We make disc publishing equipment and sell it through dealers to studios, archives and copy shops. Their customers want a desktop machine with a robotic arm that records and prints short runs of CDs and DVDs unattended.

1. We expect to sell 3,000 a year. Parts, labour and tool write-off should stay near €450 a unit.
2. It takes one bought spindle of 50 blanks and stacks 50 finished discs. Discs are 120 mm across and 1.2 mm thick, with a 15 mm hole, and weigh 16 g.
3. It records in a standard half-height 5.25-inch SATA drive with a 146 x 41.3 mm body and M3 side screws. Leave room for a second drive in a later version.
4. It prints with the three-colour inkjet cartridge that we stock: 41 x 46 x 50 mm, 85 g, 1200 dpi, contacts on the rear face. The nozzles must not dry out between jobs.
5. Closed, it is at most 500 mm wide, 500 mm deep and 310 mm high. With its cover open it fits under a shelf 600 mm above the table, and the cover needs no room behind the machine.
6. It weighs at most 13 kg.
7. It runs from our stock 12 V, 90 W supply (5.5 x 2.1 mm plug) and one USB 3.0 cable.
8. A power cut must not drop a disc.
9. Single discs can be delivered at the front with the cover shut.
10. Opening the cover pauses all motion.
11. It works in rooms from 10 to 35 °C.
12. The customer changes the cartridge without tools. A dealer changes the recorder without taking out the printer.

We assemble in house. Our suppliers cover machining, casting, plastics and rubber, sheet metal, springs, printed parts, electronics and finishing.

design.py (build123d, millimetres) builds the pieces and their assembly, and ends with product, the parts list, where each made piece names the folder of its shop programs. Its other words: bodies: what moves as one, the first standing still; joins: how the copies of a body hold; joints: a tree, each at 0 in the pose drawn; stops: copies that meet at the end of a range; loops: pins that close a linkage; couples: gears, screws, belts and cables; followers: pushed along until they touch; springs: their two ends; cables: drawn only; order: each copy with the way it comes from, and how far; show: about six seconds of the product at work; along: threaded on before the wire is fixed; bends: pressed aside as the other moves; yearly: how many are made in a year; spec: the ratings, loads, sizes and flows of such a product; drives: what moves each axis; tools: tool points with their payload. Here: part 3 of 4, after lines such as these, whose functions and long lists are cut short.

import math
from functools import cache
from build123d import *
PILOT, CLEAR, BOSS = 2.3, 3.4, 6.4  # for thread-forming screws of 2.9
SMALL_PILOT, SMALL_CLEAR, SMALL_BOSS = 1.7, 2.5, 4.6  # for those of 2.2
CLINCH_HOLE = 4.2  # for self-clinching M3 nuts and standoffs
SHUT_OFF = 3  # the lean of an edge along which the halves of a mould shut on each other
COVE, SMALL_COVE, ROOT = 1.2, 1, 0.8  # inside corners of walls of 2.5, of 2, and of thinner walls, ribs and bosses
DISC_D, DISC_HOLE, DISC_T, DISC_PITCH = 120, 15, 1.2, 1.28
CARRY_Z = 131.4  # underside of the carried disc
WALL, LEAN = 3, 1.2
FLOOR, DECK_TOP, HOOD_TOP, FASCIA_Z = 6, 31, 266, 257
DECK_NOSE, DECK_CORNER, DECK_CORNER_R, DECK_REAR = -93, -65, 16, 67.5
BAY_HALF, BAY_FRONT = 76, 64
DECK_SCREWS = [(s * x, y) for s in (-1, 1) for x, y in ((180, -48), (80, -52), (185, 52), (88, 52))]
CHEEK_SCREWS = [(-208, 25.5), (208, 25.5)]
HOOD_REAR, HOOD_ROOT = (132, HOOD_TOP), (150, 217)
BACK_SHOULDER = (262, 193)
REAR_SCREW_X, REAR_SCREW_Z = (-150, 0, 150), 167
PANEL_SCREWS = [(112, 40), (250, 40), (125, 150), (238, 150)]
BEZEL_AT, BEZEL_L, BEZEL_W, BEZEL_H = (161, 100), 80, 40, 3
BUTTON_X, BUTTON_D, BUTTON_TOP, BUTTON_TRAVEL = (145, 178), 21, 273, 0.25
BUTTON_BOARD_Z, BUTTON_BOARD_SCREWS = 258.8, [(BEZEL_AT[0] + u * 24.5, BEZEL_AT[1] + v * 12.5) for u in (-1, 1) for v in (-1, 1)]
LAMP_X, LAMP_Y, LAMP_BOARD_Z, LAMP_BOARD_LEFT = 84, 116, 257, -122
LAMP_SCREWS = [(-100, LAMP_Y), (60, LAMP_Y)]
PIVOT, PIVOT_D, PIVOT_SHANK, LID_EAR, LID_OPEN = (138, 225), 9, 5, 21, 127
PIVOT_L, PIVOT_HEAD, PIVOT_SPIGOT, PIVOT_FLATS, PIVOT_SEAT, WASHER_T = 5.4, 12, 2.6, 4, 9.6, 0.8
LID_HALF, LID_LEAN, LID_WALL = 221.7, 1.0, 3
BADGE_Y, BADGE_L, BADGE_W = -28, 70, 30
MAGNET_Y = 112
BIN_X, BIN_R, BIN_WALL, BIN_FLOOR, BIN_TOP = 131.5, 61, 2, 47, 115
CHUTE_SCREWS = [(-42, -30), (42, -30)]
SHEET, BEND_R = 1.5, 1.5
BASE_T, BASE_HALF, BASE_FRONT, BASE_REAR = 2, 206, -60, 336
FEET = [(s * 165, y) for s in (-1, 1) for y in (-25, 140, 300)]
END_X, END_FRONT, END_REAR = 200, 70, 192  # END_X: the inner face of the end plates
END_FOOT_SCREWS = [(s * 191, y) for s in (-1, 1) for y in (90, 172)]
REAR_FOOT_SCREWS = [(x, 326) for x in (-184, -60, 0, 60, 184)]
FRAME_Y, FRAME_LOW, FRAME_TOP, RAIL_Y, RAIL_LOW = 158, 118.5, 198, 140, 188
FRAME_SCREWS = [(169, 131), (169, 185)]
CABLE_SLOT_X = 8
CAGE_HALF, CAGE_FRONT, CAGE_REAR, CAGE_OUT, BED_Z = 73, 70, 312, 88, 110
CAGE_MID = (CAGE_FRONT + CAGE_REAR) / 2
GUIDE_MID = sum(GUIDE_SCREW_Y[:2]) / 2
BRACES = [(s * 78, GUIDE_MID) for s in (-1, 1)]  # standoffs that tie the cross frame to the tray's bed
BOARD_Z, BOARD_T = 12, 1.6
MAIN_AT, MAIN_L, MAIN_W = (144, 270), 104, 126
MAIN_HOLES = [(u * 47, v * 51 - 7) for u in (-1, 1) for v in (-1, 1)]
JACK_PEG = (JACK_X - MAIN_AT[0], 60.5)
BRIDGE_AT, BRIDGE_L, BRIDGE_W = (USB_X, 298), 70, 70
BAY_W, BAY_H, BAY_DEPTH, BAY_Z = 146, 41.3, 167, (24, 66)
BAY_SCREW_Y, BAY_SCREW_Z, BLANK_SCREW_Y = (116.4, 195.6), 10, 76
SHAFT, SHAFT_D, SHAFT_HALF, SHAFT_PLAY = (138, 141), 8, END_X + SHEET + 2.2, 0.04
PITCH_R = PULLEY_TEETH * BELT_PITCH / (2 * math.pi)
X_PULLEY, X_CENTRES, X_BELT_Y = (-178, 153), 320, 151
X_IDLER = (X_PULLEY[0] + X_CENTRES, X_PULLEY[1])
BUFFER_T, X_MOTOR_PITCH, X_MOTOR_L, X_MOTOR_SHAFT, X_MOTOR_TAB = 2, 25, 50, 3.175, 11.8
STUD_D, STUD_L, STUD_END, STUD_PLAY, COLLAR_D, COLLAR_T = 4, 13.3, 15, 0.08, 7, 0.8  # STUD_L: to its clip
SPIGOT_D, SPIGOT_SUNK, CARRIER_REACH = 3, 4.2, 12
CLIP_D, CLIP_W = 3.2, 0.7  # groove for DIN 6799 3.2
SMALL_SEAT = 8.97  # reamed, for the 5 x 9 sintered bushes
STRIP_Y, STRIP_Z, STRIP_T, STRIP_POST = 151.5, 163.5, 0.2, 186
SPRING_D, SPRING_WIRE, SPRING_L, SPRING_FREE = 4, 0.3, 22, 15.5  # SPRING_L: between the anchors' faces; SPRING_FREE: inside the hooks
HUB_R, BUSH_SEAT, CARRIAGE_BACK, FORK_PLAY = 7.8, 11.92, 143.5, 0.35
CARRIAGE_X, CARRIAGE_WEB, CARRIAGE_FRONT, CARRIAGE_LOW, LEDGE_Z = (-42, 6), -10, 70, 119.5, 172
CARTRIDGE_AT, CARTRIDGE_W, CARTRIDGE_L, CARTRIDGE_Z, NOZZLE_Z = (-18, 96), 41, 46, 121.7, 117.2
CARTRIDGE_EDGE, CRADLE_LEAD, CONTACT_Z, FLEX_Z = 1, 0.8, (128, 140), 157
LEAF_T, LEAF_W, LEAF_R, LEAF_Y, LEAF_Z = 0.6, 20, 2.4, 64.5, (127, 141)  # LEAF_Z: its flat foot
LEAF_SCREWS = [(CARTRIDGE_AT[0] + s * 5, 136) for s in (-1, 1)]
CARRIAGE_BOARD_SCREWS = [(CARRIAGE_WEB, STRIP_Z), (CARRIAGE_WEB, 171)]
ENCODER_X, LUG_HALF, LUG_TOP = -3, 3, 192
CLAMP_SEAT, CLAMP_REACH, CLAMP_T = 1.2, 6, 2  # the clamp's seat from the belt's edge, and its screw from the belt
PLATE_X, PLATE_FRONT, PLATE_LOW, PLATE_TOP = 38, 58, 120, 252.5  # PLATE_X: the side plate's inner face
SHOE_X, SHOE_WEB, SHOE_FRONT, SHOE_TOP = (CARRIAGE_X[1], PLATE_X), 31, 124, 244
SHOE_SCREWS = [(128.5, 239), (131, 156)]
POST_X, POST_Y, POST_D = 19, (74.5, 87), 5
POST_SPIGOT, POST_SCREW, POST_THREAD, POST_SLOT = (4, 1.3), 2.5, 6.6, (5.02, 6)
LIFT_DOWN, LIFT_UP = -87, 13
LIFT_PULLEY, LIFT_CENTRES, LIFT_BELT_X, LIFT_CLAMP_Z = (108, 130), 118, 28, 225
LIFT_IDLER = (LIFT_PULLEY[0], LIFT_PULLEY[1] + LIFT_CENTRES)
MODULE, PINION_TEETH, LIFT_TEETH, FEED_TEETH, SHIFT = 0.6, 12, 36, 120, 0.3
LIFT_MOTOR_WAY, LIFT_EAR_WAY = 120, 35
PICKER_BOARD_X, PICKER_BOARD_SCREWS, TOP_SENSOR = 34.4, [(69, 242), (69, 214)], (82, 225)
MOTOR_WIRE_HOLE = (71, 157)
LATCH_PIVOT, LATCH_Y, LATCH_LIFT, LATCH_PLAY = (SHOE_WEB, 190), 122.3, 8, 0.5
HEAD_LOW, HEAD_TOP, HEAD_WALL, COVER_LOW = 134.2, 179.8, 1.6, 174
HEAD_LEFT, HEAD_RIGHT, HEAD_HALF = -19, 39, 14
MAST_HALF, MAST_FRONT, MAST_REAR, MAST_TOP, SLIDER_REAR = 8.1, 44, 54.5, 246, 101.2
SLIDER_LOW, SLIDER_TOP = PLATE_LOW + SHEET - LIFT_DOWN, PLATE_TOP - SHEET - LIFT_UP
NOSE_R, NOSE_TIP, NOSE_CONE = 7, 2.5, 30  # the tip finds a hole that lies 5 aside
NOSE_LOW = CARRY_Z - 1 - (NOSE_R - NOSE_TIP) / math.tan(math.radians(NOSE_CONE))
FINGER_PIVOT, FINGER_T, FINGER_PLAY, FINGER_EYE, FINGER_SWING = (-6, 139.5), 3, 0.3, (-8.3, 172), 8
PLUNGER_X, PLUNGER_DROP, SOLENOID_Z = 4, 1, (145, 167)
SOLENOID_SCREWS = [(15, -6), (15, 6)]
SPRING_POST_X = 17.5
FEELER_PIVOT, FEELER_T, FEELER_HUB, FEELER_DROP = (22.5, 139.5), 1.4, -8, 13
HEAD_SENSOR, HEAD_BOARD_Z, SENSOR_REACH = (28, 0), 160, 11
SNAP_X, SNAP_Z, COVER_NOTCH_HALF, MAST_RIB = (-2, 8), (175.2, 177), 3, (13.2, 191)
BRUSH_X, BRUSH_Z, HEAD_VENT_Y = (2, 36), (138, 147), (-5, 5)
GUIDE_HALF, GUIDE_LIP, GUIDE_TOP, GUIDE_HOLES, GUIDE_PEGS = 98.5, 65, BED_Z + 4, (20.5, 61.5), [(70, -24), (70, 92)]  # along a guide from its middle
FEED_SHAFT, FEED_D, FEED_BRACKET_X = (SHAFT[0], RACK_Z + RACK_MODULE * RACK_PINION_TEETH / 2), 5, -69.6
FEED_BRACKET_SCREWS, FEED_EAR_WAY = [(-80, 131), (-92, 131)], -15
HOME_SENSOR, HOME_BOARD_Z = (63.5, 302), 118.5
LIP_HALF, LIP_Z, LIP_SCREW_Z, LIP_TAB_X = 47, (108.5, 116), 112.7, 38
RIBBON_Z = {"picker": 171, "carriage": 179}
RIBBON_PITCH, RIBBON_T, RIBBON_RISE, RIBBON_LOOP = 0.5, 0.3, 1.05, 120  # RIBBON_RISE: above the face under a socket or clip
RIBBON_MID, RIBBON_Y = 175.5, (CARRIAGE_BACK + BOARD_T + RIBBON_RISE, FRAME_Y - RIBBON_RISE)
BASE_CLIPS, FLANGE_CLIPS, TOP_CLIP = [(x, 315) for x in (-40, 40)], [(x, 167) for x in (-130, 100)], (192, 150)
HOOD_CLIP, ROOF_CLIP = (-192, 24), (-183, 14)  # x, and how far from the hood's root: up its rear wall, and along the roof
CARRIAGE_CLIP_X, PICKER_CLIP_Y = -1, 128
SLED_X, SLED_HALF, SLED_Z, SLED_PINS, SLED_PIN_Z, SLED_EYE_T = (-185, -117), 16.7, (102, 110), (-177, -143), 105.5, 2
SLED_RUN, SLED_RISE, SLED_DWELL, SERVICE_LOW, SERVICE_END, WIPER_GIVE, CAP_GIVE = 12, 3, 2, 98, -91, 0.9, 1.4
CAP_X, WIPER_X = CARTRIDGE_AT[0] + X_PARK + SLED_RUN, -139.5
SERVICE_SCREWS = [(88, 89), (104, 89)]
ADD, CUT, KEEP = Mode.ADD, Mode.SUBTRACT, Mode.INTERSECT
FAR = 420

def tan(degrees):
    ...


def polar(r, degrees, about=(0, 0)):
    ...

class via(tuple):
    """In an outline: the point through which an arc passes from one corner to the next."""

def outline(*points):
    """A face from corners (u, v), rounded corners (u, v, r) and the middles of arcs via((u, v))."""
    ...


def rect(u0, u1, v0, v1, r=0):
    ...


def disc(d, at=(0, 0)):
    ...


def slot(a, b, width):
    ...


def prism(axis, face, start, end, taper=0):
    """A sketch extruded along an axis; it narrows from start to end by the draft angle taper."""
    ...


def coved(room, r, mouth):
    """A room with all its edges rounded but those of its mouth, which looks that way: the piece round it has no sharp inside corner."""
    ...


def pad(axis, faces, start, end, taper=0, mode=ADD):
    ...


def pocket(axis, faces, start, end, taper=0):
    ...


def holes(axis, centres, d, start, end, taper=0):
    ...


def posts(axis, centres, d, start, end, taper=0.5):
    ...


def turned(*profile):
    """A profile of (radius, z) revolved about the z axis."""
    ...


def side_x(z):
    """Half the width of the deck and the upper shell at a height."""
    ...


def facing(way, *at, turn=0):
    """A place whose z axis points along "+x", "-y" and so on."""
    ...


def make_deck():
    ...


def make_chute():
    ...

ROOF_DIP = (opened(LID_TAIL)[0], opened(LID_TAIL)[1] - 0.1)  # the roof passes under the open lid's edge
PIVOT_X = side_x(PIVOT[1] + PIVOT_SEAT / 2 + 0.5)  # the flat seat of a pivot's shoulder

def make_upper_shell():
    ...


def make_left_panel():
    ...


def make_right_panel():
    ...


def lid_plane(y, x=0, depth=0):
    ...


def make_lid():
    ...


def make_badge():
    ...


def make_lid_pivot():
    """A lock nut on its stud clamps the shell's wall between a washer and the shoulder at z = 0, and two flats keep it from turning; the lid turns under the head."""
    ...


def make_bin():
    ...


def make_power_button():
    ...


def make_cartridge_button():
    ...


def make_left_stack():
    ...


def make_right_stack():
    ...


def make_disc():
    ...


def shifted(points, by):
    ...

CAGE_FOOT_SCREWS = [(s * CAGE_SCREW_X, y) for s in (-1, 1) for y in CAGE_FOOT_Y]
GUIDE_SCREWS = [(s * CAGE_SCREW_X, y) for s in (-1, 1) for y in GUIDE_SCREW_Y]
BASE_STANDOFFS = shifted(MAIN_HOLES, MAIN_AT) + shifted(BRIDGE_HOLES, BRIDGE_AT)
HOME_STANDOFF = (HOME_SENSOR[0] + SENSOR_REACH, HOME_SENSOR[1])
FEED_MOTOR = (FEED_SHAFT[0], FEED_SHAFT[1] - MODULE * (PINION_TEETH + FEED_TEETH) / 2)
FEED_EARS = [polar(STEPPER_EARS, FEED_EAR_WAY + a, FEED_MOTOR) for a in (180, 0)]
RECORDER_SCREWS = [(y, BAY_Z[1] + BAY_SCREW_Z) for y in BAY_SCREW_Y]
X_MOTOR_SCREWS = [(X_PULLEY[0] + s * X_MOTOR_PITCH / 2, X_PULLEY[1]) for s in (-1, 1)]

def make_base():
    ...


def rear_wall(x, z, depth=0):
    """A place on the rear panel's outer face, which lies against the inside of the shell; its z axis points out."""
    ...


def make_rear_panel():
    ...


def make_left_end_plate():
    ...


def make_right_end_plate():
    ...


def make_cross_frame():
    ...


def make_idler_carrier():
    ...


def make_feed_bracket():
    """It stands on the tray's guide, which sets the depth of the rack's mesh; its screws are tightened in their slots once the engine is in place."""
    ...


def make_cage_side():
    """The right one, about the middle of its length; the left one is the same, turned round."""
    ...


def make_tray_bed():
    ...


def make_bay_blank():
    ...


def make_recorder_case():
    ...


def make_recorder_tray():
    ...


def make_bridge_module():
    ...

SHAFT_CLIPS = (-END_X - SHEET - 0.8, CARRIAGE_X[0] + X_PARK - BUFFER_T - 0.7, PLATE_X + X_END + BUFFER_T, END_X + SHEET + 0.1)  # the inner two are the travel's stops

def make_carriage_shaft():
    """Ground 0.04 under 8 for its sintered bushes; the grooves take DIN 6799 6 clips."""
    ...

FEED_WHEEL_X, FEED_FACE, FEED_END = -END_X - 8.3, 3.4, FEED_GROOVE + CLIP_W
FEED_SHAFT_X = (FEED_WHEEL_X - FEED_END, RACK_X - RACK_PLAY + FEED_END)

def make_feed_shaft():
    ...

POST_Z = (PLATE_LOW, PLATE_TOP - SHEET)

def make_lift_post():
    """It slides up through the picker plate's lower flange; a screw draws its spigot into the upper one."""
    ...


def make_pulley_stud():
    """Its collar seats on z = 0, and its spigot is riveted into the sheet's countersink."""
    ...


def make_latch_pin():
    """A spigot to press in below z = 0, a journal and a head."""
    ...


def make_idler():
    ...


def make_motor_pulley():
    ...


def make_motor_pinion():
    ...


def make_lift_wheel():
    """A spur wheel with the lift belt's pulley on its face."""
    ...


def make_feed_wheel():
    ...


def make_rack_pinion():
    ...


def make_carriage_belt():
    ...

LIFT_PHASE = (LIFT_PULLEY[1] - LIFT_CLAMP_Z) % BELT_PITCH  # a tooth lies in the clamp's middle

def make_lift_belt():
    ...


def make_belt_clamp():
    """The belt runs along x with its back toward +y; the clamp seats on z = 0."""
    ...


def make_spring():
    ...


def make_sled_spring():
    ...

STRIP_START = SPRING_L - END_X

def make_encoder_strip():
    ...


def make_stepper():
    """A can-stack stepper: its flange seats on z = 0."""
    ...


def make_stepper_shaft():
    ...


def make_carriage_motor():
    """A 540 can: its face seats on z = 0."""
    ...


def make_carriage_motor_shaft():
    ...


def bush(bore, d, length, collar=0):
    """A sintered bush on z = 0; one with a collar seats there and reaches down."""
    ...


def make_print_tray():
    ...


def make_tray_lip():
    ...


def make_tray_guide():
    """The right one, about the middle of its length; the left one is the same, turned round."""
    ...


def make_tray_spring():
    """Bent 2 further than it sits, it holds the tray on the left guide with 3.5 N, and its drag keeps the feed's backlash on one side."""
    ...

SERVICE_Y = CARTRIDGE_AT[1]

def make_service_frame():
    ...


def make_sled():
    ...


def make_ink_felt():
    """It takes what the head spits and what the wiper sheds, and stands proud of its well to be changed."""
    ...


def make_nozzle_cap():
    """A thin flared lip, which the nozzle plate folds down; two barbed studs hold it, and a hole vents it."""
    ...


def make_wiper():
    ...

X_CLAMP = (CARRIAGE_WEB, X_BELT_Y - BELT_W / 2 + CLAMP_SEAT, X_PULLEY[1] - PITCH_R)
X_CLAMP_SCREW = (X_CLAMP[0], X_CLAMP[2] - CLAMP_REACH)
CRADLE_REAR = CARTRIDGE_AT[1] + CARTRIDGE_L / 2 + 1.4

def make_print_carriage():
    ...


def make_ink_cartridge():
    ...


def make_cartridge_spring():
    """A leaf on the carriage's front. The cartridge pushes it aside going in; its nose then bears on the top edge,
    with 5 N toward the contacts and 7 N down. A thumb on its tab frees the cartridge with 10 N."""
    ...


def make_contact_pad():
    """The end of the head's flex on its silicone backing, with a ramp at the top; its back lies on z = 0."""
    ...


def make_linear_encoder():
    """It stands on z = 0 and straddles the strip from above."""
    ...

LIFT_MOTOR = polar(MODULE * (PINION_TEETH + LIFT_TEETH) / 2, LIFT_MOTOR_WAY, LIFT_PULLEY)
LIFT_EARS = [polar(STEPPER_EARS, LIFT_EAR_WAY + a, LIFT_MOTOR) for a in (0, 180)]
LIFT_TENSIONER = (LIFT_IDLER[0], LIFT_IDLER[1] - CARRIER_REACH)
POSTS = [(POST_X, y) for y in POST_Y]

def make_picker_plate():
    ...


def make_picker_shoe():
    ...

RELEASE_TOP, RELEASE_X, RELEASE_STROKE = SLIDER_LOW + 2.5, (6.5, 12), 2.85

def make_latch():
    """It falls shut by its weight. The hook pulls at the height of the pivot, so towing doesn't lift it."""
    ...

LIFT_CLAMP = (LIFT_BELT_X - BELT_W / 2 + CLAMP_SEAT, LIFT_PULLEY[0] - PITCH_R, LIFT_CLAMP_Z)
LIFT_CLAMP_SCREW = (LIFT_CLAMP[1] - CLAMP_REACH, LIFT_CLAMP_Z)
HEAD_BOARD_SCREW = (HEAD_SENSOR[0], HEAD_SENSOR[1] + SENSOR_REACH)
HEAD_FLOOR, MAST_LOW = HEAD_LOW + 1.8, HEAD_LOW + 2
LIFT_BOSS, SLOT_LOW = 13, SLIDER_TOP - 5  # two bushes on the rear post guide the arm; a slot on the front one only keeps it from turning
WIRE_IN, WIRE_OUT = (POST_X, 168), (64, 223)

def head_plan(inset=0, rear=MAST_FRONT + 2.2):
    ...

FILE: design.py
def mast(inset=0):
    """The mast and the slider at its top, or with an inset the room in them."""
    half, front, step = MAST_HALF - inset, MAST_FRONT + inset, MAST_REAR + 3 - inset
    lean = prism("x", outline((front, HEAD_LOW), (FAR, HEAD_LOW), (FAR, SLIDER_TOP - inset), (step + 0.3, SLIDER_TOP - inset), (step, MAST_TOP), (front + 4, MAST_TOP)), -FAR, FAR)
    return prism("z", rect(POST_X - half, POST_X + half, front - 2, SLIDER_REAR - inset), HEAD_LOW, MAST_TOP - inset, 0.5) & lean


def mast_room():
    return coved(mast(2), SMALL_COVE, (0, 0, -1))


def gusset():
    """The rib on the mast's right side, with a fillet along each root."""
    x, front, rear, sunk = POST_X + MAST_HALF, MAST_FRONT + 4, MAST_FRONT + 7.4, 0.05
    side = outline((x - 1.5, MAST_LOW), (x + 6, MAST_LOW), (x + 6, HEAD_FLOOR + 4), (x - 0.9, MAST_TOP - 12), (x - 1.5, MAST_TOP - 12))
    plan = outline((0, front - 2), (x - sunk, front - 2), (x - sunk, front, ROOT), (60, front), (60, rear), (x - sunk, rear, ROOT), (x - sunk, rear + 2), (0, rear + 2))
    behind_front = outline((MAST_FRONT + sunk, HEAD_LOW), (rear + ROOT, HEAD_LOW), (rear + ROOT, MAST_TOP), (front + sunk, MAST_TOP))
    return prism("y", side, front - ROOT, FAR) & prism("z", plan, HEAD_LOW, MAST_TOP, 0.5) & prism("x", behind_front, -FAR, FAR)


def under_slider():
    """Its two steps clear the recorder's tray and the walls behind the bins."""
    foot, step = MAST_FRONT + 2.5, DECK_REAR + 1
    return prism("x", outline((foot, HEAD_LOW), (FAR, HEAD_LOW), (FAR, SLIDER_LOW), (step + 0.3, SLIDER_LOW), (step, SLIDER_LOW + 5), (MAST_REAR + 2.5, SLIDER_LOW + 5),
                              (MAST_REAR - 1.8, MAST_LOW), (foot + 0.1, MAST_LOW)), -FAR, FAR)


def nose_hollow():
    """The inside of the nose, and the slots of the finger and the feeler. The finger's slot leans where it breaks through the nose, and leaves the shoulder a whole rim."""
    low, shoulder, half = CARRY_Z - 2, CARRY_Z + DISC_T, FINGER_T / 2
    cone = turned((0, NOSE_LOW + 1.6), (NOSE_TIP - 0.9, NOSE_LOW + 1.6), (NOSE_R - 1.8, CARRY_Z - 0.6), (NOSE_R - 1.4, HEAD_FLOOR), (0, HEAD_FLOOR))
    cheeks = prism("z", rect(-9, FINGER_PIVOT[0] + 3.2, -half - 2.2, half + 2.2), CARRY_Z - 5, HEAD_FLOOR, 0.6)
    side = [(half + 0.1, low), (half + 0.1 + (shoulder - low) * tan(SHUT_OFF), shoulder), (half + FINGER_PLAY, HEAD_FLOOR)]
    way = prism("x", outline(*side, *[(-y, z) for y, z in side[::-1]]), -FAR, -2) & prism("y", outline((0, low), (-8.4, low), (-8.7, shoulder), (-9.8, HEAD_FLOOR), (0, HEAD_FLOOR)), -FAR, FAR)
    return [cone - cheeks, way, prism("z", rect(27, 34, -1.6, 1.6), HEAD_LOW, HEAD_FLOOR)]


def arm_pins():
    """Side holes, from the front, the rear and the right."""
    window = rect(*SNAP_X, *SNAP_Z)
    return ([*[prism("y", disc(1.98, at), -FAR, 4.5) for at in (FINGER_PIVOT, FEELER_PIVOT)], prism("y", window, -FAR, 3 - HEAD_HALF)],
            [prism("y", window, HEAD_HALF - 3, FAR), prism("y", slot(WIRE_IN, (WIRE_IN[0], WIRE_IN[1] + 3), 5), MAST_FRONT - 1, FAR)],
            [prism("x", disc(SMALL_PILOT, LIFT_CLAMP_SCREW), POST_X + 2, FAR), prism("x", rect(LIFT_CLAMP_SCREW[0] - 3.2, SLIDER_REAR, LIFT_CLAMP_Z - 3.1, LIFT_CLAMP_Z + 3.1), LIFT_CLAMP[0], FAR),
             prism("x", disc(6, WIRE_OUT), POST_X + 4, FAR),
             *[prism("x", slot((y, HEAD_FLOOR + 3), (y, HEAD_FLOOR + 20), 5), HEAD_RIGHT - 3, FAR) for y in HEAD_VENT_Y]])


def post_slot(less=0):
    (x, y), (w, l) = POSTS[0], POST_SLOT
    return rect(x - w / 2 + less, x + w / 2 - less, y - l / 2 + less, y + l / 2 - less)

def make_arm():
    shoulder, right = CARRY_Z + DISC_T, POST_X + MAST_HALF
    with BuildPart() as arm:
        pad("z", head_plan(), HEAD_LOW, HEAD_TOP, 0.5)
        fillet(arm.edges().group_by(Axis.Z)[-1].sort_by(Axis.Y)[:-1], ROOT)  # clears the cover's fillet
        add(coved(prism("z", head_plan(HEAD_WALL + 0.4, MAST_FRONT), HEAD_TOP, HEAD_FLOOR, 0.5), SMALL_COVE, (0, 0, 1)), mode=CUT)
        add(mast())
        add([mast_room(), under_slider()], mode=CUT)
        add(gusset())
        pad("z", rect(MAST_RIB[0] - 0.8, MAST_RIB[0] + 0.8, MAST_FRONT + 0.4, MAST_FRONT + 3), HEAD_TOP - 1, MAST_RIB[1], 0.5)
        posts("z", POSTS[1:], LIFT_BOSS, SLIDER_TOP - 1, SLIDER_LOW)
        pad("z", post_slot(-1.2), SLIDER_TOP - 1, SLOT_LOW)
        pad("z", rect(POST_X + 1.4, right - 2, LIFT_CLAMP_SCREW[0] - 5, SLIDER_REAR - 2), SLIDER_TOP - 1, LIFT_CLAMP_Z - 3, 0.5)
        left, tip = RELEASE_X
        pad("z", outline((tip - 0.2, SLIDER_REAR - 2), (right - 5, SLIDER_REAR - 2), (right - 5, 104, 2), (tip, 111, 2), (tip, 120, 1), (left, 120, 1), (left, 109, 2), (tip - 0.2, 102)),
            SLIDER_LOW, RELEASE_TOP)  # lifts the latch
        pad("z", rect(right - 1.5, PICKER_BOARD_X - 2.6, TOP_SENSOR[0] - 0.6, TOP_SENSOR[0] + 0.6), SLIDER_LOW, TOP_SENSOR[1] - LIFT_UP + 4)  # flag of the top switch
        pocket("z", post_slot(), SLIDER_TOP, SLOT_LOW)
        holes("z", POSTS[1:], SMALL_SEAT, SLIDER_TOP, SLIDER_LOW)
        add(turned((0, NOSE_LOW), (NOSE_TIP, NOSE_LOW), (NOSE_R, CARRY_Z - 1), (NOSE_R, shoulder), (10.5, shoulder), (11, HEAD_LOW), (0, HEAD_LOW)))
        for turn in (-45, 45):  # the fixed lugs, which reach into the top disc only
            lug = outline((6, CARRY_Z - 0.9), (NOSE_R - 0.1, CARRY_Z - 0.9), (DISC_HOLE / 2 - 0.07, CARRY_Z + 0.2), (DISC_HOLE / 2 - 0.07, shoulder), (6, shoulder))
            add(prism("y", lug, -1, 1).rotate(Axis.Z, turn))
        add(nose_hollow(), mode=CUT)
        for (x, z), front, rear, play in ((FINGER_PIVOT, -FINGER_T / 2, FINGER_T / 2, FINGER_PLAY), (FEELER_PIVOT, FEELER_HUB, FEELER_T / 2, 0.2)):
            pad("z", [rect(x - 3, x + 3, front - 2, front - play), rect(x - 3, x + 3, rear + play, rear + 2)], HEAD_FLOOR, z + 3, 0.5)
        posts("z", SOLENOID_SCREWS, SMALL_BOSS, HEAD_FLOOR, SOLENOID_Z[0])
        holes("z", SOLENOID_SCREWS, SMALL_PILOT + 0.05, SOLENOID_Z[0], HEAD_FLOOR + 1, 0.6)
        posts("z", [HEAD_BOARD_SCREW], BOSS - 0.4, HEAD_FLOOR, HEAD_BOARD_Z)
        holes("z", [HEAD_BOARD_SCREW], PILOT + 0.1, HEAD_BOARD_Z, HEAD_FLOOR + 1, 0.5)
        posts("z", [(SPRING_POST_X, 0)], 3.6, HEAD_FLOOR, FINGER_EYE[1] + 5)
        add(sum(arm_pins(), []), mode=CUT)
    return arm.part


def before_mast():
    """All that lies ahead of the cover's open end, which leans."""
    return prism("x", outline((-FAR, COVER_LOW - 1), (MAST_FRONT - 0.4, COVER_LOW - 1), (MAST_FRONT - 1.1, HEAD_TOP + 3), (-FAR, HEAD_TOP + 3)), -FAR, FAR)


def cover_room():
    return coved(prism("z", head_plan(0.2, MAST_FRONT + 4), COVER_LOW, HEAD_TOP, 0.6), ROOT, (0, 0, -1)) & before_mast()


def cover_windows():
    """The steel passes through two of these to form the barbs, whose straps they free; the third is the notch in the right side."""
    over_barb = lambda s, outer, low: prism("z", rect(SNAP_X[0] - 0.3, SNAP_X[1] + 0.3, s * (HEAD_HALF - 1.6), s * (HEAD_HALF + outer)), low, HEAD_TOP + 2, -0.6)
    return [*[over_barb(s, -0.1, SNAP_Z[1] - 0.1) + over_barb(s, 2, SNAP_Z[1] + 1) for s in (-1, 1)],
            prism("z", rect(HEAD_RIGHT - 1.6, HEAD_RIGHT + 2, -COVER_NOTCH_HALF, COVER_NOTCH_HALF), SNAP_Z[1], HEAD_TOP + 2, -3)]


def make_head_cover():
    with BuildPart() as cover:
        pad("z", head_plan(-1.3), COVER_LOW, HEAD_TOP + HEAD_WALL, 1)
        add(before_mast(), mode=KEEP)
        add([cover_room(), *cover_windows()], mode=CUT)
        for s in (-1, 1):
            pad("x", outline(*[(s * (HEAD_HALF + y), z) for y, z in ((0, SNAP_Z[0]), (-0.85, SNAP_Z[1] - 0.5), (-0.85, SNAP_Z[1] - 0.1), (0, SNAP_Z[1] - 0.1))]), SNAP_X[0] + 0.3, SNAP_X[1] - 0.3)
    return cover.part


DRIVE_PIN = (PLUNGER_X, FINGER_PIVOT[1])
PLUNGER_STROKE = (PLUNGER_X - FINGER_PIVOT[0]) * tan(FINGER_SWING)


def make_finger():
    (x, z), (eye_x, eye_z), face = FINGER_PIVOT, FINGER_EYE, -math.sqrt(DISC_HOLE ** 2 - FINGER_T ** 2) / 2
    with BuildPart() as finger:
        pad("y", outline((face, CARRY_Z + 2), (face, CARRY_Z + 0.2), (-6.2, CARRY_Z - 1.3), (-4.8, CARRY_Z - 0.6), (-3.2, z - 2.2, 1),
                         (PLUNGER_X + 2.6, z - 2.2, 1.5), (PLUNGER_X + 2.6, z + 2.2, 1.5), (-2.5, z + 2.4, 1.5), (eye_x + 2, z + 8, 3), (eye_x + 2, eye_z + 2.5, 1.5), (eye_x - 2.5, eye_z + 2.5, 1.5),
                         (x - 4.5, z + 3, 4), (x - 3.2, z - 3, 2)), -FINGER_T / 2, FINGER_T / 2)
        pocket("y", [disc(2.2, FINGER_PIVOT), disc(1.5, FINGER_EYE), slot((PLUNGER_X - 0.3, z), (PLUNGER_X + 0.5, z), 1.7)], -2, 2)
    return finger.part


def make_feeler():
    """A long hub keeps it upright, and its flag never leaves the switch's slot."""
    (x, z), toe, (flag, _) = FEELER_PIVOT, CARRY_Z + DISC_T, HEAD_SENSOR
    with BuildPart() as feeler:
        pad("y", outline((x - 2.6, z + 2.4, 2), (x - 2.6, z - 2.4, 2), (29, z - 2.4, 0.5), (29.5, toe + 1), via((30.5, toe)), (31.5, toe + 1), (32.5, z + 3, 2),
                         (flag + 1.5, HEAD_BOARD_Z - 2.5, 0.5), (flag - 2.7, HEAD_BOARD_Z - 2.5, 0.5), (flag - 1.5, z + 3, 1)), -FEELER_T / 2, FEELER_T / 2)
        posts("y", [FEELER_PIVOT], 4.5, -FEELER_T / 2, FEELER_HUB, 0.6)
        holes("y", [FEELER_PIVOT], 2.2, FEELER_HUB, FEELER_T)
    return feeler.part


def make_solenoid():
    """An open frame on its foot bracket; the plunger's axis is z."""
    height, foot = SOLENOID_Z[1] - SOLENOID_Z[0], SOLENOID_SCREWS[0][0] - PLUNGER_X
    with BuildPart() as solenoid:
        pad("z", rect(-7, 7, -8.5, 8.5), 0, height)
        pocket("x", rect(-7.3, 7.3, 1.2, height - 1.2), -7, 7)
        pad("z", disc(13), 1.2, height - 1.2)
        pad("z", [rect(6, foot + 2.5, y - 2.5, y + 2.5) for _, y in SOLENOID_SCREWS], 0, 1.2)
        holes("z", shifted(SOLENOID_SCREWS, (-PLUNGER_X, 0)), SMALL_CLEAR, 0, 1.2)
        holes("z", [(0, 0)], 6.1, 0, 12 + PLUNGER_STROKE)
    return solenoid.part


def make_plunger():
    eye = DRIVE_PIN[1] - SOLENOID_Z[0]
    with BuildPart() as plunger:
        pad("z", disc(6), HEAD_FLOOR + PLUNGER_DROP - SOLENOID_Z[0], 12)
        pocket("x", rect(-FINGER_T / 2 - 0.15, FINGER_T / 2 + 0.15, eye - 3, eye + 3.2), -4, 4)
        holes("y", [(0, eye)], 1.5, -4, 4)
    return plunger.part


def make_brush():
    """A foil strip with tufts of conductive fibre; its back lies on z = 0."""
    length, height = BRUSH_X[1] - BRUSH_X[0], BRUSH_Z[1] - BRUSH_Z[0]
    with BuildPart() as brush:
        pad("z", rect(0, length, 0, height), 0, 0.6)
        pad("z", [rect(x - 0.3, x + 0.3, CARRY_Z + DISC_T + 0.4 - BRUSH_Z[0], 0) for x in range(4, length, 5)], 0.1, 0.5)
    return brush.part


# ---------------------------------------------------------------- boards, with their undersides on z = 0

def board(x0, x1, y0, y1, mounts, d):
    with BuildPart() as pcb:
        pad("z", rect(x0, x1, y0, y1, 1), 0, BOARD_T)
        holes("z", mounts, d, 0, BOARD_T)
    return pcb.part


def make_main_board():
    with BuildPart() as main:
        add(board(-MAIN_L / 2, MAIN_L / 2, -MAIN_W / 2, MAIN_W / 2, MAIN_HOLES, 3.2))
        holes("z", [JACK_PEG], 1.6, 0, BOARD_T)
    return main.part


def make_button_board():
    return board(-28.5, 28.5, -16, 16, shifted(BUTTON_BOARD_SCREWS, (-BEZEL_AT[0], -BEZEL_AT[1])), 2.4)


def make_lamp_board():
    return board(LAMP_BOARD_LEFT, LAMP_X + 8, -8, 8, shifted(LAMP_SCREWS, (0, -LAMP_Y)), 2.4)


def make_picker_board():
    """Its x runs toward the front, and its y upward, from the top switch."""
    return board(-11, 18, -61, 22, [(TOP_SENSOR[0] - y, z - TOP_SENSOR[1]) for y, z in PICKER_BOARD_SCREWS], 3.2)


def make_carriage_board():
    """Its x runs toward the left, and its y upward, from the encoder."""
    return board(-8, 32, -3.5, 22.8, [(ENCODER_X - x, z - STRIP_Z) for x, z in CARRIAGE_BOARD_SCREWS], 2.4)


def make_sensor_board():
    return board(-6.5, 6.5, -11, SENSOR_REACH + 4.2, [(0, SENSOR_REACH)], 3.2)


def make_slot_switch():
    """It stands on z = 0; the flag passes along x."""
    with BuildPart() as switch:
        pad("z", rect(-2, 2, -2.75, 2.75), 0, 5.7)
        pocket("z", rect(-3, 3, -1.5, 1.5), 1.5, 5.7)
    return switch.part


def make_tact_switch():
    with BuildPart() as switch:
        pad("z", rect(-3, 3, -3, 3), 0, 3.5)
        pad("z", [rect(s * 3, s * 4.5, y - 0.35, y + 0.35) for s in (-1, 1) for y in (-2.25, 2.25)], 0, 0.3)
        holes("z", [(0, 0)], 3.7, 2.7 - BUTTON_TRAVEL, 3.5)
    return switch.part


def make_tact_key():
    with BuildPart() as key:
        pad("z", disc(3.5), 2.7, 4.3)
    return key.part


def make_grommet():
    with BuildPart() as grommet:
        add(turned((2, 1.5), (4.5, 1.5, 0.6), (4.5, 0), (3, 0), (3, -SHEET), (4.5, -SHEET), (4.5, -3, 0.6), (2, -3)))
    return grommet.part


def make_wire_clip():
    """It sticks on z = 0; the wires run along x."""
    with BuildPart() as clip:
        pad("x", outline((-4.5, 0), (4.5, 0), (4.5, 6.4, 1.5), (-4.5, 6.4, 1.5), (-4.5, 2), (-3.7, 2), (-3.7, 5.6, 0.7), (3.7, 5.6, 0.7), (3.7, 1), (-4.5, 1)), -5, 5)
    return clip.part


def ribbon_clip(width):
    """It sticks on z = 0; the flat cables run along x."""
    out, low, high = width / 2 + 1, RIBBON_RISE - 0.25, RIBBON_RISE + 0.25
    with BuildPart() as clip:
        pad("x", outline((-out, 0), (out, 0), (out, high + 0.8), (-out, high + 0.8), (-out, low + 0.1), (1 - out, low + 0.1), (1 - out, high), (out - 1, high), (out - 1, low), (-out, low)), -5, 5)
    return clip.part


def make_edge_guard():
    """It grips a sheet that lies under z = 0, beyond x = 0."""
    with BuildPart() as guard:
        pad("y", rect(-0.8, 2.4, -SHEET - 0.8, 0.8, 0.6), -9, 9)
        pocket("y", rect(0, 3, -SHEET, 0), -9, 9)
    return guard.part


# ---------------------------------------------------------------- standard parts

def pan_screw(d, length, head, high, point):
    """A pan head with a cross recess; it bears on z = 0."""
    r, tip = d / 2, [(0.1 * d, -length), (d / 2, 0.8 * d - length)] if point else [(0.38 * d, -length), (d / 2, 0.12 * d - length)]
    with BuildPart() as screw:
        add(turned((0, -length), *tip, (r, 0), (head / 2, 0), (head / 2, 0.5 * high), via((0.45 * head, 0.8 * high)), (0.3 * head, high), (0, high)))
        pocket("z", [rect(-r, r, -0.11 * d, 0.11 * d), rect(-0.11 * d, 0.11 * d, -r, r)], 0.45 * high, high)
    return screw.part


def ring(d, bore, low, top):
    with BuildPart() as part:
        pad("z", disc(d), low, top)
        holes("z", [(0, 0)], bore, low, top)
    return part.part


def e_clip(groove, outside, t):
    with BuildPart() as clip:
        add(ring(outside, groove, 0, t))
        pocket("z", outline((0, -0.42 * groove), (outside, -0.6 * groove), (outside, 0.6 * groove), (0, 0.42 * groove)), 0, t)
    return clip.part


def grooved_pin(d, length):
    with BuildPart() as pin:
        add(turned((0, 0), (0.4 * d, 0), (d / 2, 0.1 * d), (d / 2, length - 0.1 * d), (0.4 * d, length), (0, length)))
    return pin.part


def make_drive_pin():
    with BuildPart() as pin:
        add(turned((0.45, -8), (0.6, -8), (0.75, -7.65), (0.75, -0.35), (0.6, 0), (0.45, 0)))
        pocket("z", rect(-0.09, 0.09, -1, 0), -8, 0)
    return pin.part


def make_nut():
    with BuildPart() as nut:
        pad("z", outline(*[polar(5.5 / math.sqrt(3), a) for a in range(0, 360, 60)]), 0, 2.4)
        pad("z", disc(5.2), 2.4, 4, 14)
        holes("z", [(0, 0)], 3, 0, 4)
    return nut.part


def make_clinch_nut():
    with BuildPart() as nut:
        add(turned((1.5, -0.9), (CLINCH_HOLE / 2, -0.9), (CLINCH_HOLE / 2, 0), (3.15, 0), (3.15, 1.5), (1.5, 1.5)))
    return nut.part


def make_foot():
    with BuildPart() as foot:
        add(turned((0, -4), (8.4, -4), (10, 0), (0, 0)))
    return foot.part


def make_magnet():
    with BuildPart() as magnet:
        add(turned((0, 0), (3.85, 0), (4, 0.2), (4, 3.8), (3.85, 4), (0, 4)))
    return magnet.part


# ---------------------------------------------------------------- places

LID = Pos(0, *PIVOT) * Rot(-LID_OPEN, 0, 0) * Pos(0, -PIVOT[0], -PIVOT[1])
SIDES = (("-x", -1), ("+x", 1))
UNDER, OUTER = FLOOR - BASE_T, END_X + SHEET
X_MOTOR_AT = facing("-y", X_PULLEY[0], FRAME_Y + SHEET, X_PULLEY[1])
X_IDLER_AT = facing("-y", X_IDLER[0], FRAME_Y + SHEET, X_IDLER[1])
LIFT_MOTOR_AT = facing("-x", PLATE_X + SHEET, *LIFT_MOTOR, turn=270 - LIFT_EAR_WAY)
LIFT_IDLER_AT = facing("-x", PLATE_X - SHEET, *LIFT_IDLER, turn=180)
FEED_MOTOR_AT = facing("-x", -END_X, *FEED_MOTOR, turn=90 - FEED_EAR_WAY)
LIFT_WHEEL_TURN = -math.degrees(LIFT_PHASE / PITCH_R)
LIFT_PINION_TURN = 270 - LIFT_MOTOR_WAY + 180 / PINION_TEETH - (LIFT_WHEEL_TURN - 90 + LIFT_MOTOR_WAY) * LIFT_TEETH / PINION_TEETH
STRIP_SPRING_AT = (STRIP_START - SPRING_L, STRIP_Y - STRIP_T / 2, STRIP_Z)
FINGER_SPRING_AT = (FINGER_EYE[0] + 2, 0, FINGER_EYE[1])
SLED_SPRING_AT = (SERVICE_END - SPRING_L, SERVICE_Y, SLED_PIN_Z)


def down(points, z):
    return [facing("+z", x, y, z) for x, y in points]


def up(points, z):
    return [facing("-z", x, y, z) for x, y in points]


def sideways(way, points, x):
    return [facing(way, x, y, z) for y, z in points]


def lengthways(way, points, y):
    return [facing(way, x, y, z) for x, z in points]


def inside_shell(x, edge, distance):
    """A place on the shell's inner face, so far along an edge of its profile; its x axis runs along that edge."""
    point, way = edge @ (distance / edge.length), edge % (distance / edge.length)
    inward = Vector(0, way.Y, -way.X)
    return Plane(Vector(x, point.X, point.Y) + inward * WALL, x_dir=(0, way.X, way.Y), z_dir=inward).location


SCREWS = {  # by kind, then by what they hold
    "Thread-lock screw": {
        "cage": up(CAGE_FOOT_SCREWS, UNDER), "engine": up(END_FOOT_SCREWS, UNDER), "rear panel": up(REAR_FOOT_SCREWS, UNDER),
        "left end plate": sideways("-x", FRAME_SCREWS, -OUTER), "right end plate": sideways("+x", FRAME_SCREWS, OUTER),
        "feed bracket": lengthways("-y", FEED_BRACKET_SCREWS, FRAME_Y - SHEET), "feed motor": sideways("+x", FEED_EARS, 1 - END_X),
        "carriage idler": lengthways("-y", [(X_IDLER[0] + CARRIER_REACH, X_IDLER[1])], FRAME_Y), "lift idler": sideways("+x", [LIFT_TENSIONER], PLATE_X + SHEET),
        "lift motor": sideways("+x", LIFT_EARS, PLATE_X + SHEET + 1), "service frame": sideways("-x", SERVICE_SCREWS, -OUTER),
        "boards": down(BASE_STANDOFFS, BOARD_Z + BOARD_T), "home board": down([HOME_STANDOFF], HOME_BOARD_Z + BOARD_T),
        "strip": lengthways("-y", [(STRIP_POST, STRIP_Z)], STRIP_Y - STRIP_T), "braces": down(BRACES, FRAME_LOW + SHEET),
        **{f"recorder {way}": sideways(way, RECORDER_SCREWS, s * (CAGE_HALF + SHEET)) for way, s in SIDES}},
    "Long screw": {
        "shell": [rear_wall(x, REAR_SCREW_Z, -WALL) for x in REAR_SCREW_X], "guides": down(GUIDE_SCREWS, GUIDE_TOP),
        "picker board": sideways("+x", PICKER_BOARD_SCREWS, PLATE_X + SHEET)},
    "Motor screw": {"carriage motor": lengthways("-y", X_MOTOR_SCREWS, FRAME_Y)},
    "Post screw": {"posts": down(POSTS, PLATE_TOP)},
    "Boss screw": {
        "deck": up(DECK_SCREWS, UNDER), "chute": up(CHUTE_SCREWS, UNDER), "cheeks": up(CHEEK_SCREWS, DECK_TOP - WALL),
        "shoe": sideways("+x", SHOE_SCREWS, PLATE_X + SHEET), "head board": down([HEAD_BOARD_SCREW], HEAD_BOARD_Z + BOARD_T)},
    "Panel screw": {f"panel {way}": [facing(way, -s * (side_x(z + 2.1) - WALL), y, z) for y, z in PANEL_SCREWS] for way, s in SIDES},
    "Small screw": {
        "button board": up(BUTTON_BOARD_SCREWS, BUTTON_BOARD_Z), "lamp board": up(LAMP_SCREWS, LAMP_BOARD_Z),
        "carriage board": lengthways("+y", CARRIAGE_BOARD_SCREWS, CARRIAGE_BACK + BOARD_T), "carriage clamp": lengthways("+y", [X_CLAMP_SCREW], X_CLAMP[1] + CLAMP_T),
        "lift clamp": sideways("+x", [LIFT_CLAMP_SCREW], LIFT_CLAMP[0] + CLAMP_T), "solenoid": down(SOLENOID_SCREWS, SOLENOID_Z[0] + 1.2),
        "lip": lengthways("-y", [(0, LIP_SCREW_Z)], BAY_FRONT), "leaf": lengthways("-y", LEAF_SCREWS, LEAF_Y - LEAF_T),
        **{f"blank {way}": sideways(way, [(BLANK_SCREW_Y, BAY_Z[0] + BAY_H / 2)], s * (CAGE_HALF + SHEET)) for way, s in SIDES}},
}
CLINCHED = {  # screws that go into clinch nuts: what they clamp to the nut's sheet, and that sheet for each of them
    "cage": (BASE_T, ["Cage side-1"] * 3 + ["Cage side-2"] * 3), "guides": (GUIDE_TOP - BED_Z + SHEET, ["Cage side-1"] * 3 + ["Cage side-2"] * 3),
    "engine": (BASE_T, ["Left end plate-1"] * 2 + ["Right end plate-1"] * 2), "feed motor": (1, ["Left end plate-1"] * 2),
    "rear panel": (BASE_T, ["Rear panel-1"] * 5), "shell": (WALL, ["Rear panel-1"] * 3),
    **{name: (SHEET, ["Cross frame-1"] * 2) for name in ("left end plate", "right end plate", "feed bracket")},
    "carriage idler": (SHEET, ["Idler carrier-1"]), "lift idler": (SHEET, ["Idler carrier-2"]), "lift motor": (1, ["Picker plate-1"] * 2), "service frame": (SHEET, ["Service frame-1"] * 2)}
CLINCH_NUTS = [(sheet, place * facing("-z", 0, 0, -clamped - SHEET)) for name, (clamped, sheets) in CLINCHED.items()
               for sheet, place in zip(sheets, {**SCREWS["Thread-lock screw"], **SCREWS["Long screw"]}[name])]
STUDS = (X_IDLER_AT, LIFT_IDLER_AT, facing("-x", PLATE_X, *LIFT_PULLEY))
SMALL_CLIPS = [*[place * Pos(0, 0, STUD_L + 0.05) for place in STUDS],
               *[facing(way, x - s * (FEED_END - 0.05), *FEED_SHAFT, turn=90 * s) for (way, s), x in zip(SIDES, FEED_SHAFT_X)]]
SHELL_CLIPS = [inside_shell(ROOF_CLIP[0], Edge.make_three_point_arc(HOOD_ROOT, ROOF_DIP, BACK_SHOULDER), ROOF_CLIP[1]),
               inside_shell(HOOD_CLIP[0], Edge.make_line(HOOD_REAR, HOOD_ROOT), math.dist(HOOD_REAR, HOOD_ROOT) - HOOD_CLIP[1])]
WIRE_CLIPS = [*down(BASE_CLIPS, FLOOR), *down(FLANGE_CLIPS, FRAME_LOW + SHEET), facing("+z", *TOP_CLIP, FRAME_TOP, turn=90), *SHELL_CLIPS]
END_CLIPS = [facing("+y", CARRIAGE_CLIP_X, CARRIAGE_BACK + BOARD_T, RIBBON_Z["carriage"]), facing("-x", PLATE_X, PICKER_CLIP_Y, RIBBON_Z["picker"], turn=90)]


def places(kind):
    return [place for group in SCREWS[kind].values() for place in group]


if __name__ == "__main__":
    boss_screw, panel_screw, small_screw = pan_screw(2.9, 9.5, 5.5, 2.4, True), pan_screw(2.2, 8, 4.2, 1.83, True), pan_screw(2.2, 6.5, 4.2, 1.83, True)
    machine_screw, long_screw, motor_screw = (pan_screw(3, length, 5.6, 2.4, False) for length in (6, 10, 4))
    standoff, tall_standoff, spacer, nut, clinch_nut = ring(CLINCH_HOLE, 3, 0, 8), ring(CLINCH_HOLE, 3, 0, 10), ring(6, 3.2, 0, 2), make_nut(), make_clinch_nut()
    shaft_clip, small_clip, buffer, wire_clip = e_clip(6, 12, 0.7), e_clip(CLIP_D, 7, 0.6), ring(15, 9, 0, BUFFER_T), make_wire_clip()
    carriage_bush, lift_bush, feed_bush = bush(8, 12, 8), bush(5, 9, 5), bush(5, 9, 5, 13)
    head_pin, sled_pin = grooved_pin(2, 18), grooved_pin(3, 8)
    post_screw, washer, end_clip = pan_screw(POST_SCREW, 6, 5, 2.1, False), ring(9, 3.2, 0, WASHER_T), ribbon_clip(9.5)
    foot, tub, lid_pivot, cage_side, tray_guide = make_foot(), make_bin(), make_lid_pivot(), make_cage_side(), make_tray_guide()
    stepper, stepper_shaft, pinion, clamp, spring = make_stepper(), make_stepper_shaft(), make_motor_pinion(), make_belt_clamp(), make_spring()
    carrier, stud, idler, post = make_idler_carrier(), make_pulley_stud(), make_idler(), make_lift_post()
    sensor_board, slot_switch, tact_switch, tact_key = make_sensor_board(), make_slot_switch(), make_tact_switch(), make_tact_key()
    assembly = Compound(children=[
        Location() * make_base(),  # Base-1
        *[Pos(x, y, UNDER) * foot for x, y in FEET],  # Foot
        Location() * make_deck(),  # Deck-1
        Location() * make_chute(),  # Chute-1
        Location() * make_upper_shell(),  # Upper shell-1
        Location() * make_left_panel(),  # Left panel-1
        Location() * make_right_panel(),  # Right panel-1
        Location() * make_rear_panel(),  # Rear panel-1
        LID * make_lid(),  # Lid-1
        LID * lid_plane(BADGE_Y) * make_badge(),  # Badge-1
        LID * lid_plane(MAGNET_Y, depth=LID_WALL + 4) * make_magnet(),  # Lid magnet-1
        *[facing(way, s * PIVOT_X, *PIVOT) * lid_pivot for way, s in SIDES],  # Lid pivot
        *[facing(way, s * (PIVOT_X - WALL - WASHER_T), *PIVOT) * washer for way, s in SIDES],  # Pivot washer
        *[place * small_clip for place in SMALL_CLIPS],  # Small clip
        Pos(BUTTON_X[0], BEZEL_AT[1], HOOD_TOP + BEZEL_H - WALL) * make_cartridge_button(),  # Cartridge button-1
        Pos(BUTTON_X[1], BEZEL_AT[1], HOOD_TOP + BEZEL_H - WALL) * make_power_button(),  # Power button-1
        Pos(*BEZEL_AT, BUTTON_BOARD_Z) * make_button_board(),  # Button board-1
        *[Pos(x, BEZEL_AT[1], BUTTON_BOARD_Z + BOARD_T) * tact_switch for x in BUTTON_X],  # Tact switch
        *[Pos(x, BEZEL_AT[1], BUTTON_BOARD_Z + BOARD_T) * tact_key for x in BUTTON_X],  # Tact key
        Pos(0, LAMP_Y, LAMP_BOARD_Z) * make_lamp_board(),  # Lamp board-1
        *[Pos(s * BIN_X, 0, 0) * tub for s in (-1, 1)],  # Bin
        Pos(-BIN_X, 0, BIN_FLOOR) * make_left_stack(),  # Finished discs-1
        Pos(BIN_X, 0, BIN_FLOOR) * make_right_stack(),  # Blank discs-1
        Pos(0, 0, CARRY_Z) * make_disc(),  # Disc-1
        *[Pos(0, CAGE_MID, 0) * Rot(0, 0, turn) * cage_side for turn in (180, 0)],  # Cage side
        Location() * make_recorder_case(),  # Recorder-1
        Location() * make_recorder_tray(),  # Recorder tray-1
        Location() * make_bay_blank(),  # Bay blank-1
        Location() * make_tray_bed(),  # Tray bed-1
        *[Pos(0, GUIDE_MID, 0) * Rot(0, 0, turn) * tray_guide for turn in (180, 0)],  # Tray guide
        Location() * make_tray_spring(),  # Tray spring-1
        Location() * make_print_tray(),  # Print tray-1

        Location() * make_tray_lip(),  # Tray lip-1
        *[place * tall_standoff for place in down([HOME_STANDOFF, *BRACES], BED_Z - SHEET)],  # Tall standoff
        facing("+z", *HOME_SENSOR, HOME_BOARD_Z, turn=-90) * sensor_board,  # Sensor board-1
        facing("-z", *HOME_SENSOR, HOME_BOARD_Z, turn=90) * slot_switch,  # Slot switch-1
        *[place * standoff for place in down(BASE_STANDOFFS, UNDER) + lengthways("-y", [(STRIP_POST, STRIP_Z)], FRAME_Y + SHEET)],  # Standoff
        Pos(*MAIN_AT, BOARD_Z) * make_main_board(),  # Main board-1
        Pos(*BRIDGE_AT, BOARD_Z) * make_bridge_module(),  # Bridge module-1
        Location() * make_left_end_plate(),  # Left end plate-1
        Location() * make_right_end_plate(),  # Right end plate-1
        Location() * make_cross_frame(),  # Cross frame-1
        facing("+x", 0, *SHAFT) * make_carriage_shaft(),  # Carriage shaft-1
        *[facing("+x", x, *SHAFT, turn=90) * shaft_clip for x in SHAFT_CLIPS],  # Shaft clip
        X_MOTOR_AT * make_carriage_motor(),  # Carriage motor-1
        X_MOTOR_AT * make_carriage_motor_shaft(),  # Carriage motor shaft-1
        facing("-y", X_PULLEY[0], X_BELT_Y + 3.5, X_PULLEY[1]) * make_motor_pulley(),  # Motor pulley-1
        facing("-y", X_PULLEY[0], X_BELT_Y, X_PULLEY[1]) * make_carriage_belt(),  # Carriage belt-1
        *[place * carrier for place in (X_IDLER_AT, LIFT_IDLER_AT)],  # Idler carrier
        *[place * idler for place in (X_IDLER_AT, LIFT_IDLER_AT)],  # Idler
        *[place * stud for place in STUDS],  # Pulley stud
        Location() * make_encoder_strip(),  # Encoder strip-1
        *[facing("+x", *at) * spring for at in (STRIP_SPRING_AT, FINGER_SPRING_AT)],  # Spring
        facing("+x", *SLED_SPRING_AT) * make_sled_spring(),  # Sled spring-1
        Location() * make_feed_bracket(),  # Feed bracket-1
        *[facing("+x", x, *FEED_SHAFT) * feed_bush for x in (-END_X, FEED_BRACKET_X)],  # Flanged bush
        facing("+x", FEED_SHAFT_X[0], *FEED_SHAFT) * make_feed_shaft(),  # Feed shaft-1
        facing("+x", FEED_WHEEL_X, *FEED_SHAFT) * make_feed_wheel(),  # Feed wheel-1
        facing("-x", FEED_SHAFT_X[1] - FEED_END, *FEED_SHAFT) * make_rack_pinion(),  # Rack pinion-1
        *[place * stepper for place in (FEED_MOTOR_AT, LIFT_MOTOR_AT)],  # Stepper
        *[place * stepper_shaft for place in (FEED_MOTOR_AT, LIFT_MOTOR_AT)],  # Stepper shaft
        facing("-x", -END_X - 2, *FEED_MOTOR, turn=180 / PINION_TEETH) * pinion,  # Motor pinion-1
        facing("-x", PLATE_X + SHEET - 2, *LIFT_MOTOR, turn=LIFT_PINION_TURN) * pinion,  # Motor pinion-2
        Location() * make_service_frame(),  # Service frame-1
        Location() * make_sled(),  # Sled-1
        *[facing(way, x, SERVICE_Y + s * (SLED_HALF - 4), SLED_PIN_Z) * sled_pin for way, s in (("-y", -1), ("+y", 1)) for x in SLED_PINS],  # Sled pin
        Pos(CAP_X, SERVICE_Y, SLED_Z[1]) * make_nozzle_cap(),  # Nozzle cap-1
        Pos(WIPER_X, SERVICE_Y, SLED_Z[1]) * make_wiper(),  # Wiper-1
        Location() * make_ink_felt(),  # Ink felt-1
        Location() * make_print_carriage(),  # Print carriage-1
        *[facing(way, x, *SHAFT) * carriage_bush for ends in (CARRIAGE_X, SHOE_X) for way, x in zip(("+x", "-x"), ends)],  # Carriage bush
        *[facing(way, x, *SHAFT) * buffer for way, x in (("-x", CARRIAGE_X[0]), ("+x", SHOE_X[1]))],  # Buffer
        Location((CARTRIDGE_AT[0], CRADLE_REAR, CONTACT_Z[0]), (89.5, 0, 0)) * make_contact_pad(),  # Contact pad-1
        Pos(*CARTRIDGE_AT, CARTRIDGE_Z) * make_ink_cartridge(),  # Ink cartridge-1
        Location() * make_cartridge_spring(),  # Cartridge spring-1
        facing("+y", ENCODER_X, CARRIAGE_BACK, STRIP_Z, turn=180) * make_carriage_board(),  # Carriage board-1
        facing("+y", ENCODER_X, CARRIAGE_BACK + BOARD_T, STRIP_Z, turn=180) * make_linear_encoder(),  # Linear encoder-1
        facing("+y", *X_CLAMP) * clamp,  # Belt clamp-1
        Location() * make_picker_shoe(),  # Picker shoe-1
        Location() * make_picker_plate(),  # Picker plate-1
        facing("+x", PLATE_X + SHEET, *MOTOR_WIRE_HOLE) * make_grommet(),  # Grommet-1
        Location() * make_latch(),  # Latch-1
        facing("-y", LATCH_PIVOT[0], SHOE_FRONT, LATCH_PIVOT[1]) * make_latch_pin(),  # Latch pin-1
        *[place * post for place in down(POSTS, POST_Z[0])],  # Lift post
        facing("-x", PLATE_X, *LIFT_PULLEY, turn=LIFT_WHEEL_TURN) * make_lift_wheel(),  # Lift wheel-1
        facing("-x", LIFT_BELT_X, *LIFT_PULLEY) * make_lift_belt(),  # Lift belt-1
        facing("-x", PICKER_BOARD_X + BOARD_T, *TOP_SENSOR, turn=-90) * make_picker_board(),  # Picker board-1
        facing("-x", PICKER_BOARD_X, *TOP_SENSOR) * slot_switch,  # Slot switch-2
        *[place * spacer for place in sideways("-x", PICKER_BOARD_SCREWS, PLATE_X)],  # Spacer
        *[place * nut for place in sideways("-x", PICKER_BOARD_SCREWS, PICKER_BOARD_X)],  # Lock nut
        *[facing(way, s * (WALL + WASHER_T - PIVOT_X), *PIVOT) * nut for way, s in SIDES[::-1]],  # Lock nut
        Location() * make_arm(),  # Arm-1
        *[place * lift_bush for place in down(POSTS[1:], SLIDER_LOW) + down(POSTS[1:], SLIDER_TOP - 5)],  # Lift bush
        facing("+x", *LIFT_CLAMP, turn=180) * clamp,  # Belt clamp-2
        Location() * make_head_cover(),  # Head cover-1
        Location() * make_finger(),  # Finger-1
        Location() * make_feeler(),  # Feeler-1
        *[place * head_pin for place in lengthways("+y", [FINGER_PIVOT, FEELER_PIVOT], 0.1 - HEAD_HALF)],  # Head pin
        Pos(PLUNGER_X, 0, SOLENOID_Z[0]) * make_solenoid(),  # Solenoid-1
        Pos(PLUNGER_X, 0, SOLENOID_Z[0]) * make_plunger(),  # Plunger-1
        facing("+y", DRIVE_PIN[0], 4, DRIVE_PIN[1]) * make_drive_pin(),  # Drive pin-1
        Pos(*HEAD_SENSOR, HEAD_BOARD_Z) * sensor_board,  # Sensor board-2
        facing("-z", *HEAD_SENSOR, HEAD_BOARD_Z) * slot_switch,  # Slot switch-3
        Location((BRUSH_X[0], (BRUSH_Z[0] - HEAD_LOW) * tan(0.5) - HEAD_HALF, BRUSH_Z[0]), (89.5, 0, 0)) * make_brush(),  # Brush-1
        *[place * wire_clip for place in WIRE_CLIPS],  # Wire clip
        facing("-y", CABLE_SLOT_X + 18, FRAME_Y, RIBBON_MID) * ribbon_clip(19),  # Ribbon clip-1
        *[place * end_clip for place in END_CLIPS],  # Narrow ribbon clip
        facing("-y", CABLE_SLOT_X + 9, FRAME_Y, RIBBON_MID) * make_edge_guard(),  # Edge guard-1
        *[place * clinch_nut for _, place in CLINCH_NUTS],  # Clinch nut
        *[place * machine_screw for place in places("Thread-lock screw")],  # Thread-lock screw
        *[place * long_screw for place in places("Long screw")],  # Long screw
        *[place * motor_screw for place in places("Motor screw")],  # Motor screw
        *[place * post_screw for place in places("Post screw")],  # Post screw
        *[place * boss_screw for place in places("Boss screw")],  # Boss screw
        *[place * panel_screw for place in places("Panel screw")],  # Panel screw
        *[place * small_screw for place in places("Small screw")],  # Small screw
    ])


# ---------------------------------------------------------------- product

def copies(piece, *numbers):
    return [f"{piece}-{n}" for n in numbers]


def screws(*groups):
    """The copies of the screws that hold these."""
    held = {kind: [group for group, at in SCREWS[kind].items() for _ in at] for kind in SCREWS}
    return [f"{kind}-{n + 1}" for kind in held for n, group in enumerate(held[kind]) if group in groups]


def nuts(sheet):
    """The copies of the clinch nuts in a sheet."""
    return [f"Clinch nut-{n + 1}" for n, (host, _) in enumerate(CLINCH_NUTS) if host == sheet]


WAYS = {"+x": [1, 0, 0], "-x": [-1, 0, 0], "+y": [0, 1, 0], "-y": [0, -1, 0], "+z": [0, 0, 1], "-z": [0, 0, -1]}


def put(what, way=None, travel=30, **more):
    step = {"put": [what] if isinstance(what, str) else what, **more}
    return {**step, "from": WAYS[way] if isinstance(way, str) else way, "travel": travel} if way else step


def drive_in(group, way):
    return put(screws(group), way, 15)


def group(name, *steps):
    return {"group": name, "steps": list(steps)}


def clinch(sheet):
    """A sheet, and its nuts pressed in one by one."""
    return [put(sheet), *[put(f"Clinch nut-{n + 1}", list(place.z_axis.direction), 6) for n, (host, place) in enumerate(CLINCH_NUTS) if host == sheet]]


def clip_on(number):
    return put(f"Small clip-{number}", list(-SMALL_CLIPS[number - 1].x_axis.direction), 6)


def made(name, material, finish, folder=None, **more):
    return {name: {"folder": folder or name.lower().replace(" ", "_"), "material": material, "finish": finish, **more}}


def bought(name, what, material=None, finish=None, grams=None, **more):
    return {name: {"bought": what, **({"material": material, "finish": finish, "grams": grams} if material else {}), **more}}


def tapped(d, pitch, *runs):
    return [{"male": False, "d": d, "pitch": pitch, "from": list(a), "to": list(b)} for a, b in runs]


def joint(name, kind, on, moves, at, axis, span=None, **more):
    return {"name": name, "type": kind, "on": on, "moves": moves, "at": list(at), "axis": WAYS[axis] if isinstance(axis, str) else axis, **({"range": span} if span else {}), **more}


def stop(name, at, a, b):
    return {"joint": name, "at": at, "between": [a, b]}


def spring_between(copy, at, first, second):
    return {"copy": copy, "from": [first, list(at)], "to": [second, [at[0] + SPRING_L, at[1], at[2]]]}


GREY, BLACK, WHITE, ZINC = "#6b7378 plastic", "#16171a plastic", "#e9e7e0 plastic", "zinc steel"
STEEL, BAR, ACETAL = "galvanised steel DX51D", ("stainless steel 303", "stainless steel"), "acetal (POM)"
BRONZE = ("sintered bronze SINT-A50, oil-soaked", "bronze, brass-coloured")
RECORDER = "DVD recorder with motor tray, half height, SATA, 5 V 1.5 A and 12 V 1.5 A"
STEPPER = "can-stack stepper motor 35 mm, 7.5 degrees, bipolar, 12 V 0.35 A, knurled shaft"
DC_MOTOR = "small brushed DC motor 540, 24 V, 9000 rpm, with knurled shaft and suppression capacitors"  # run on 12 V
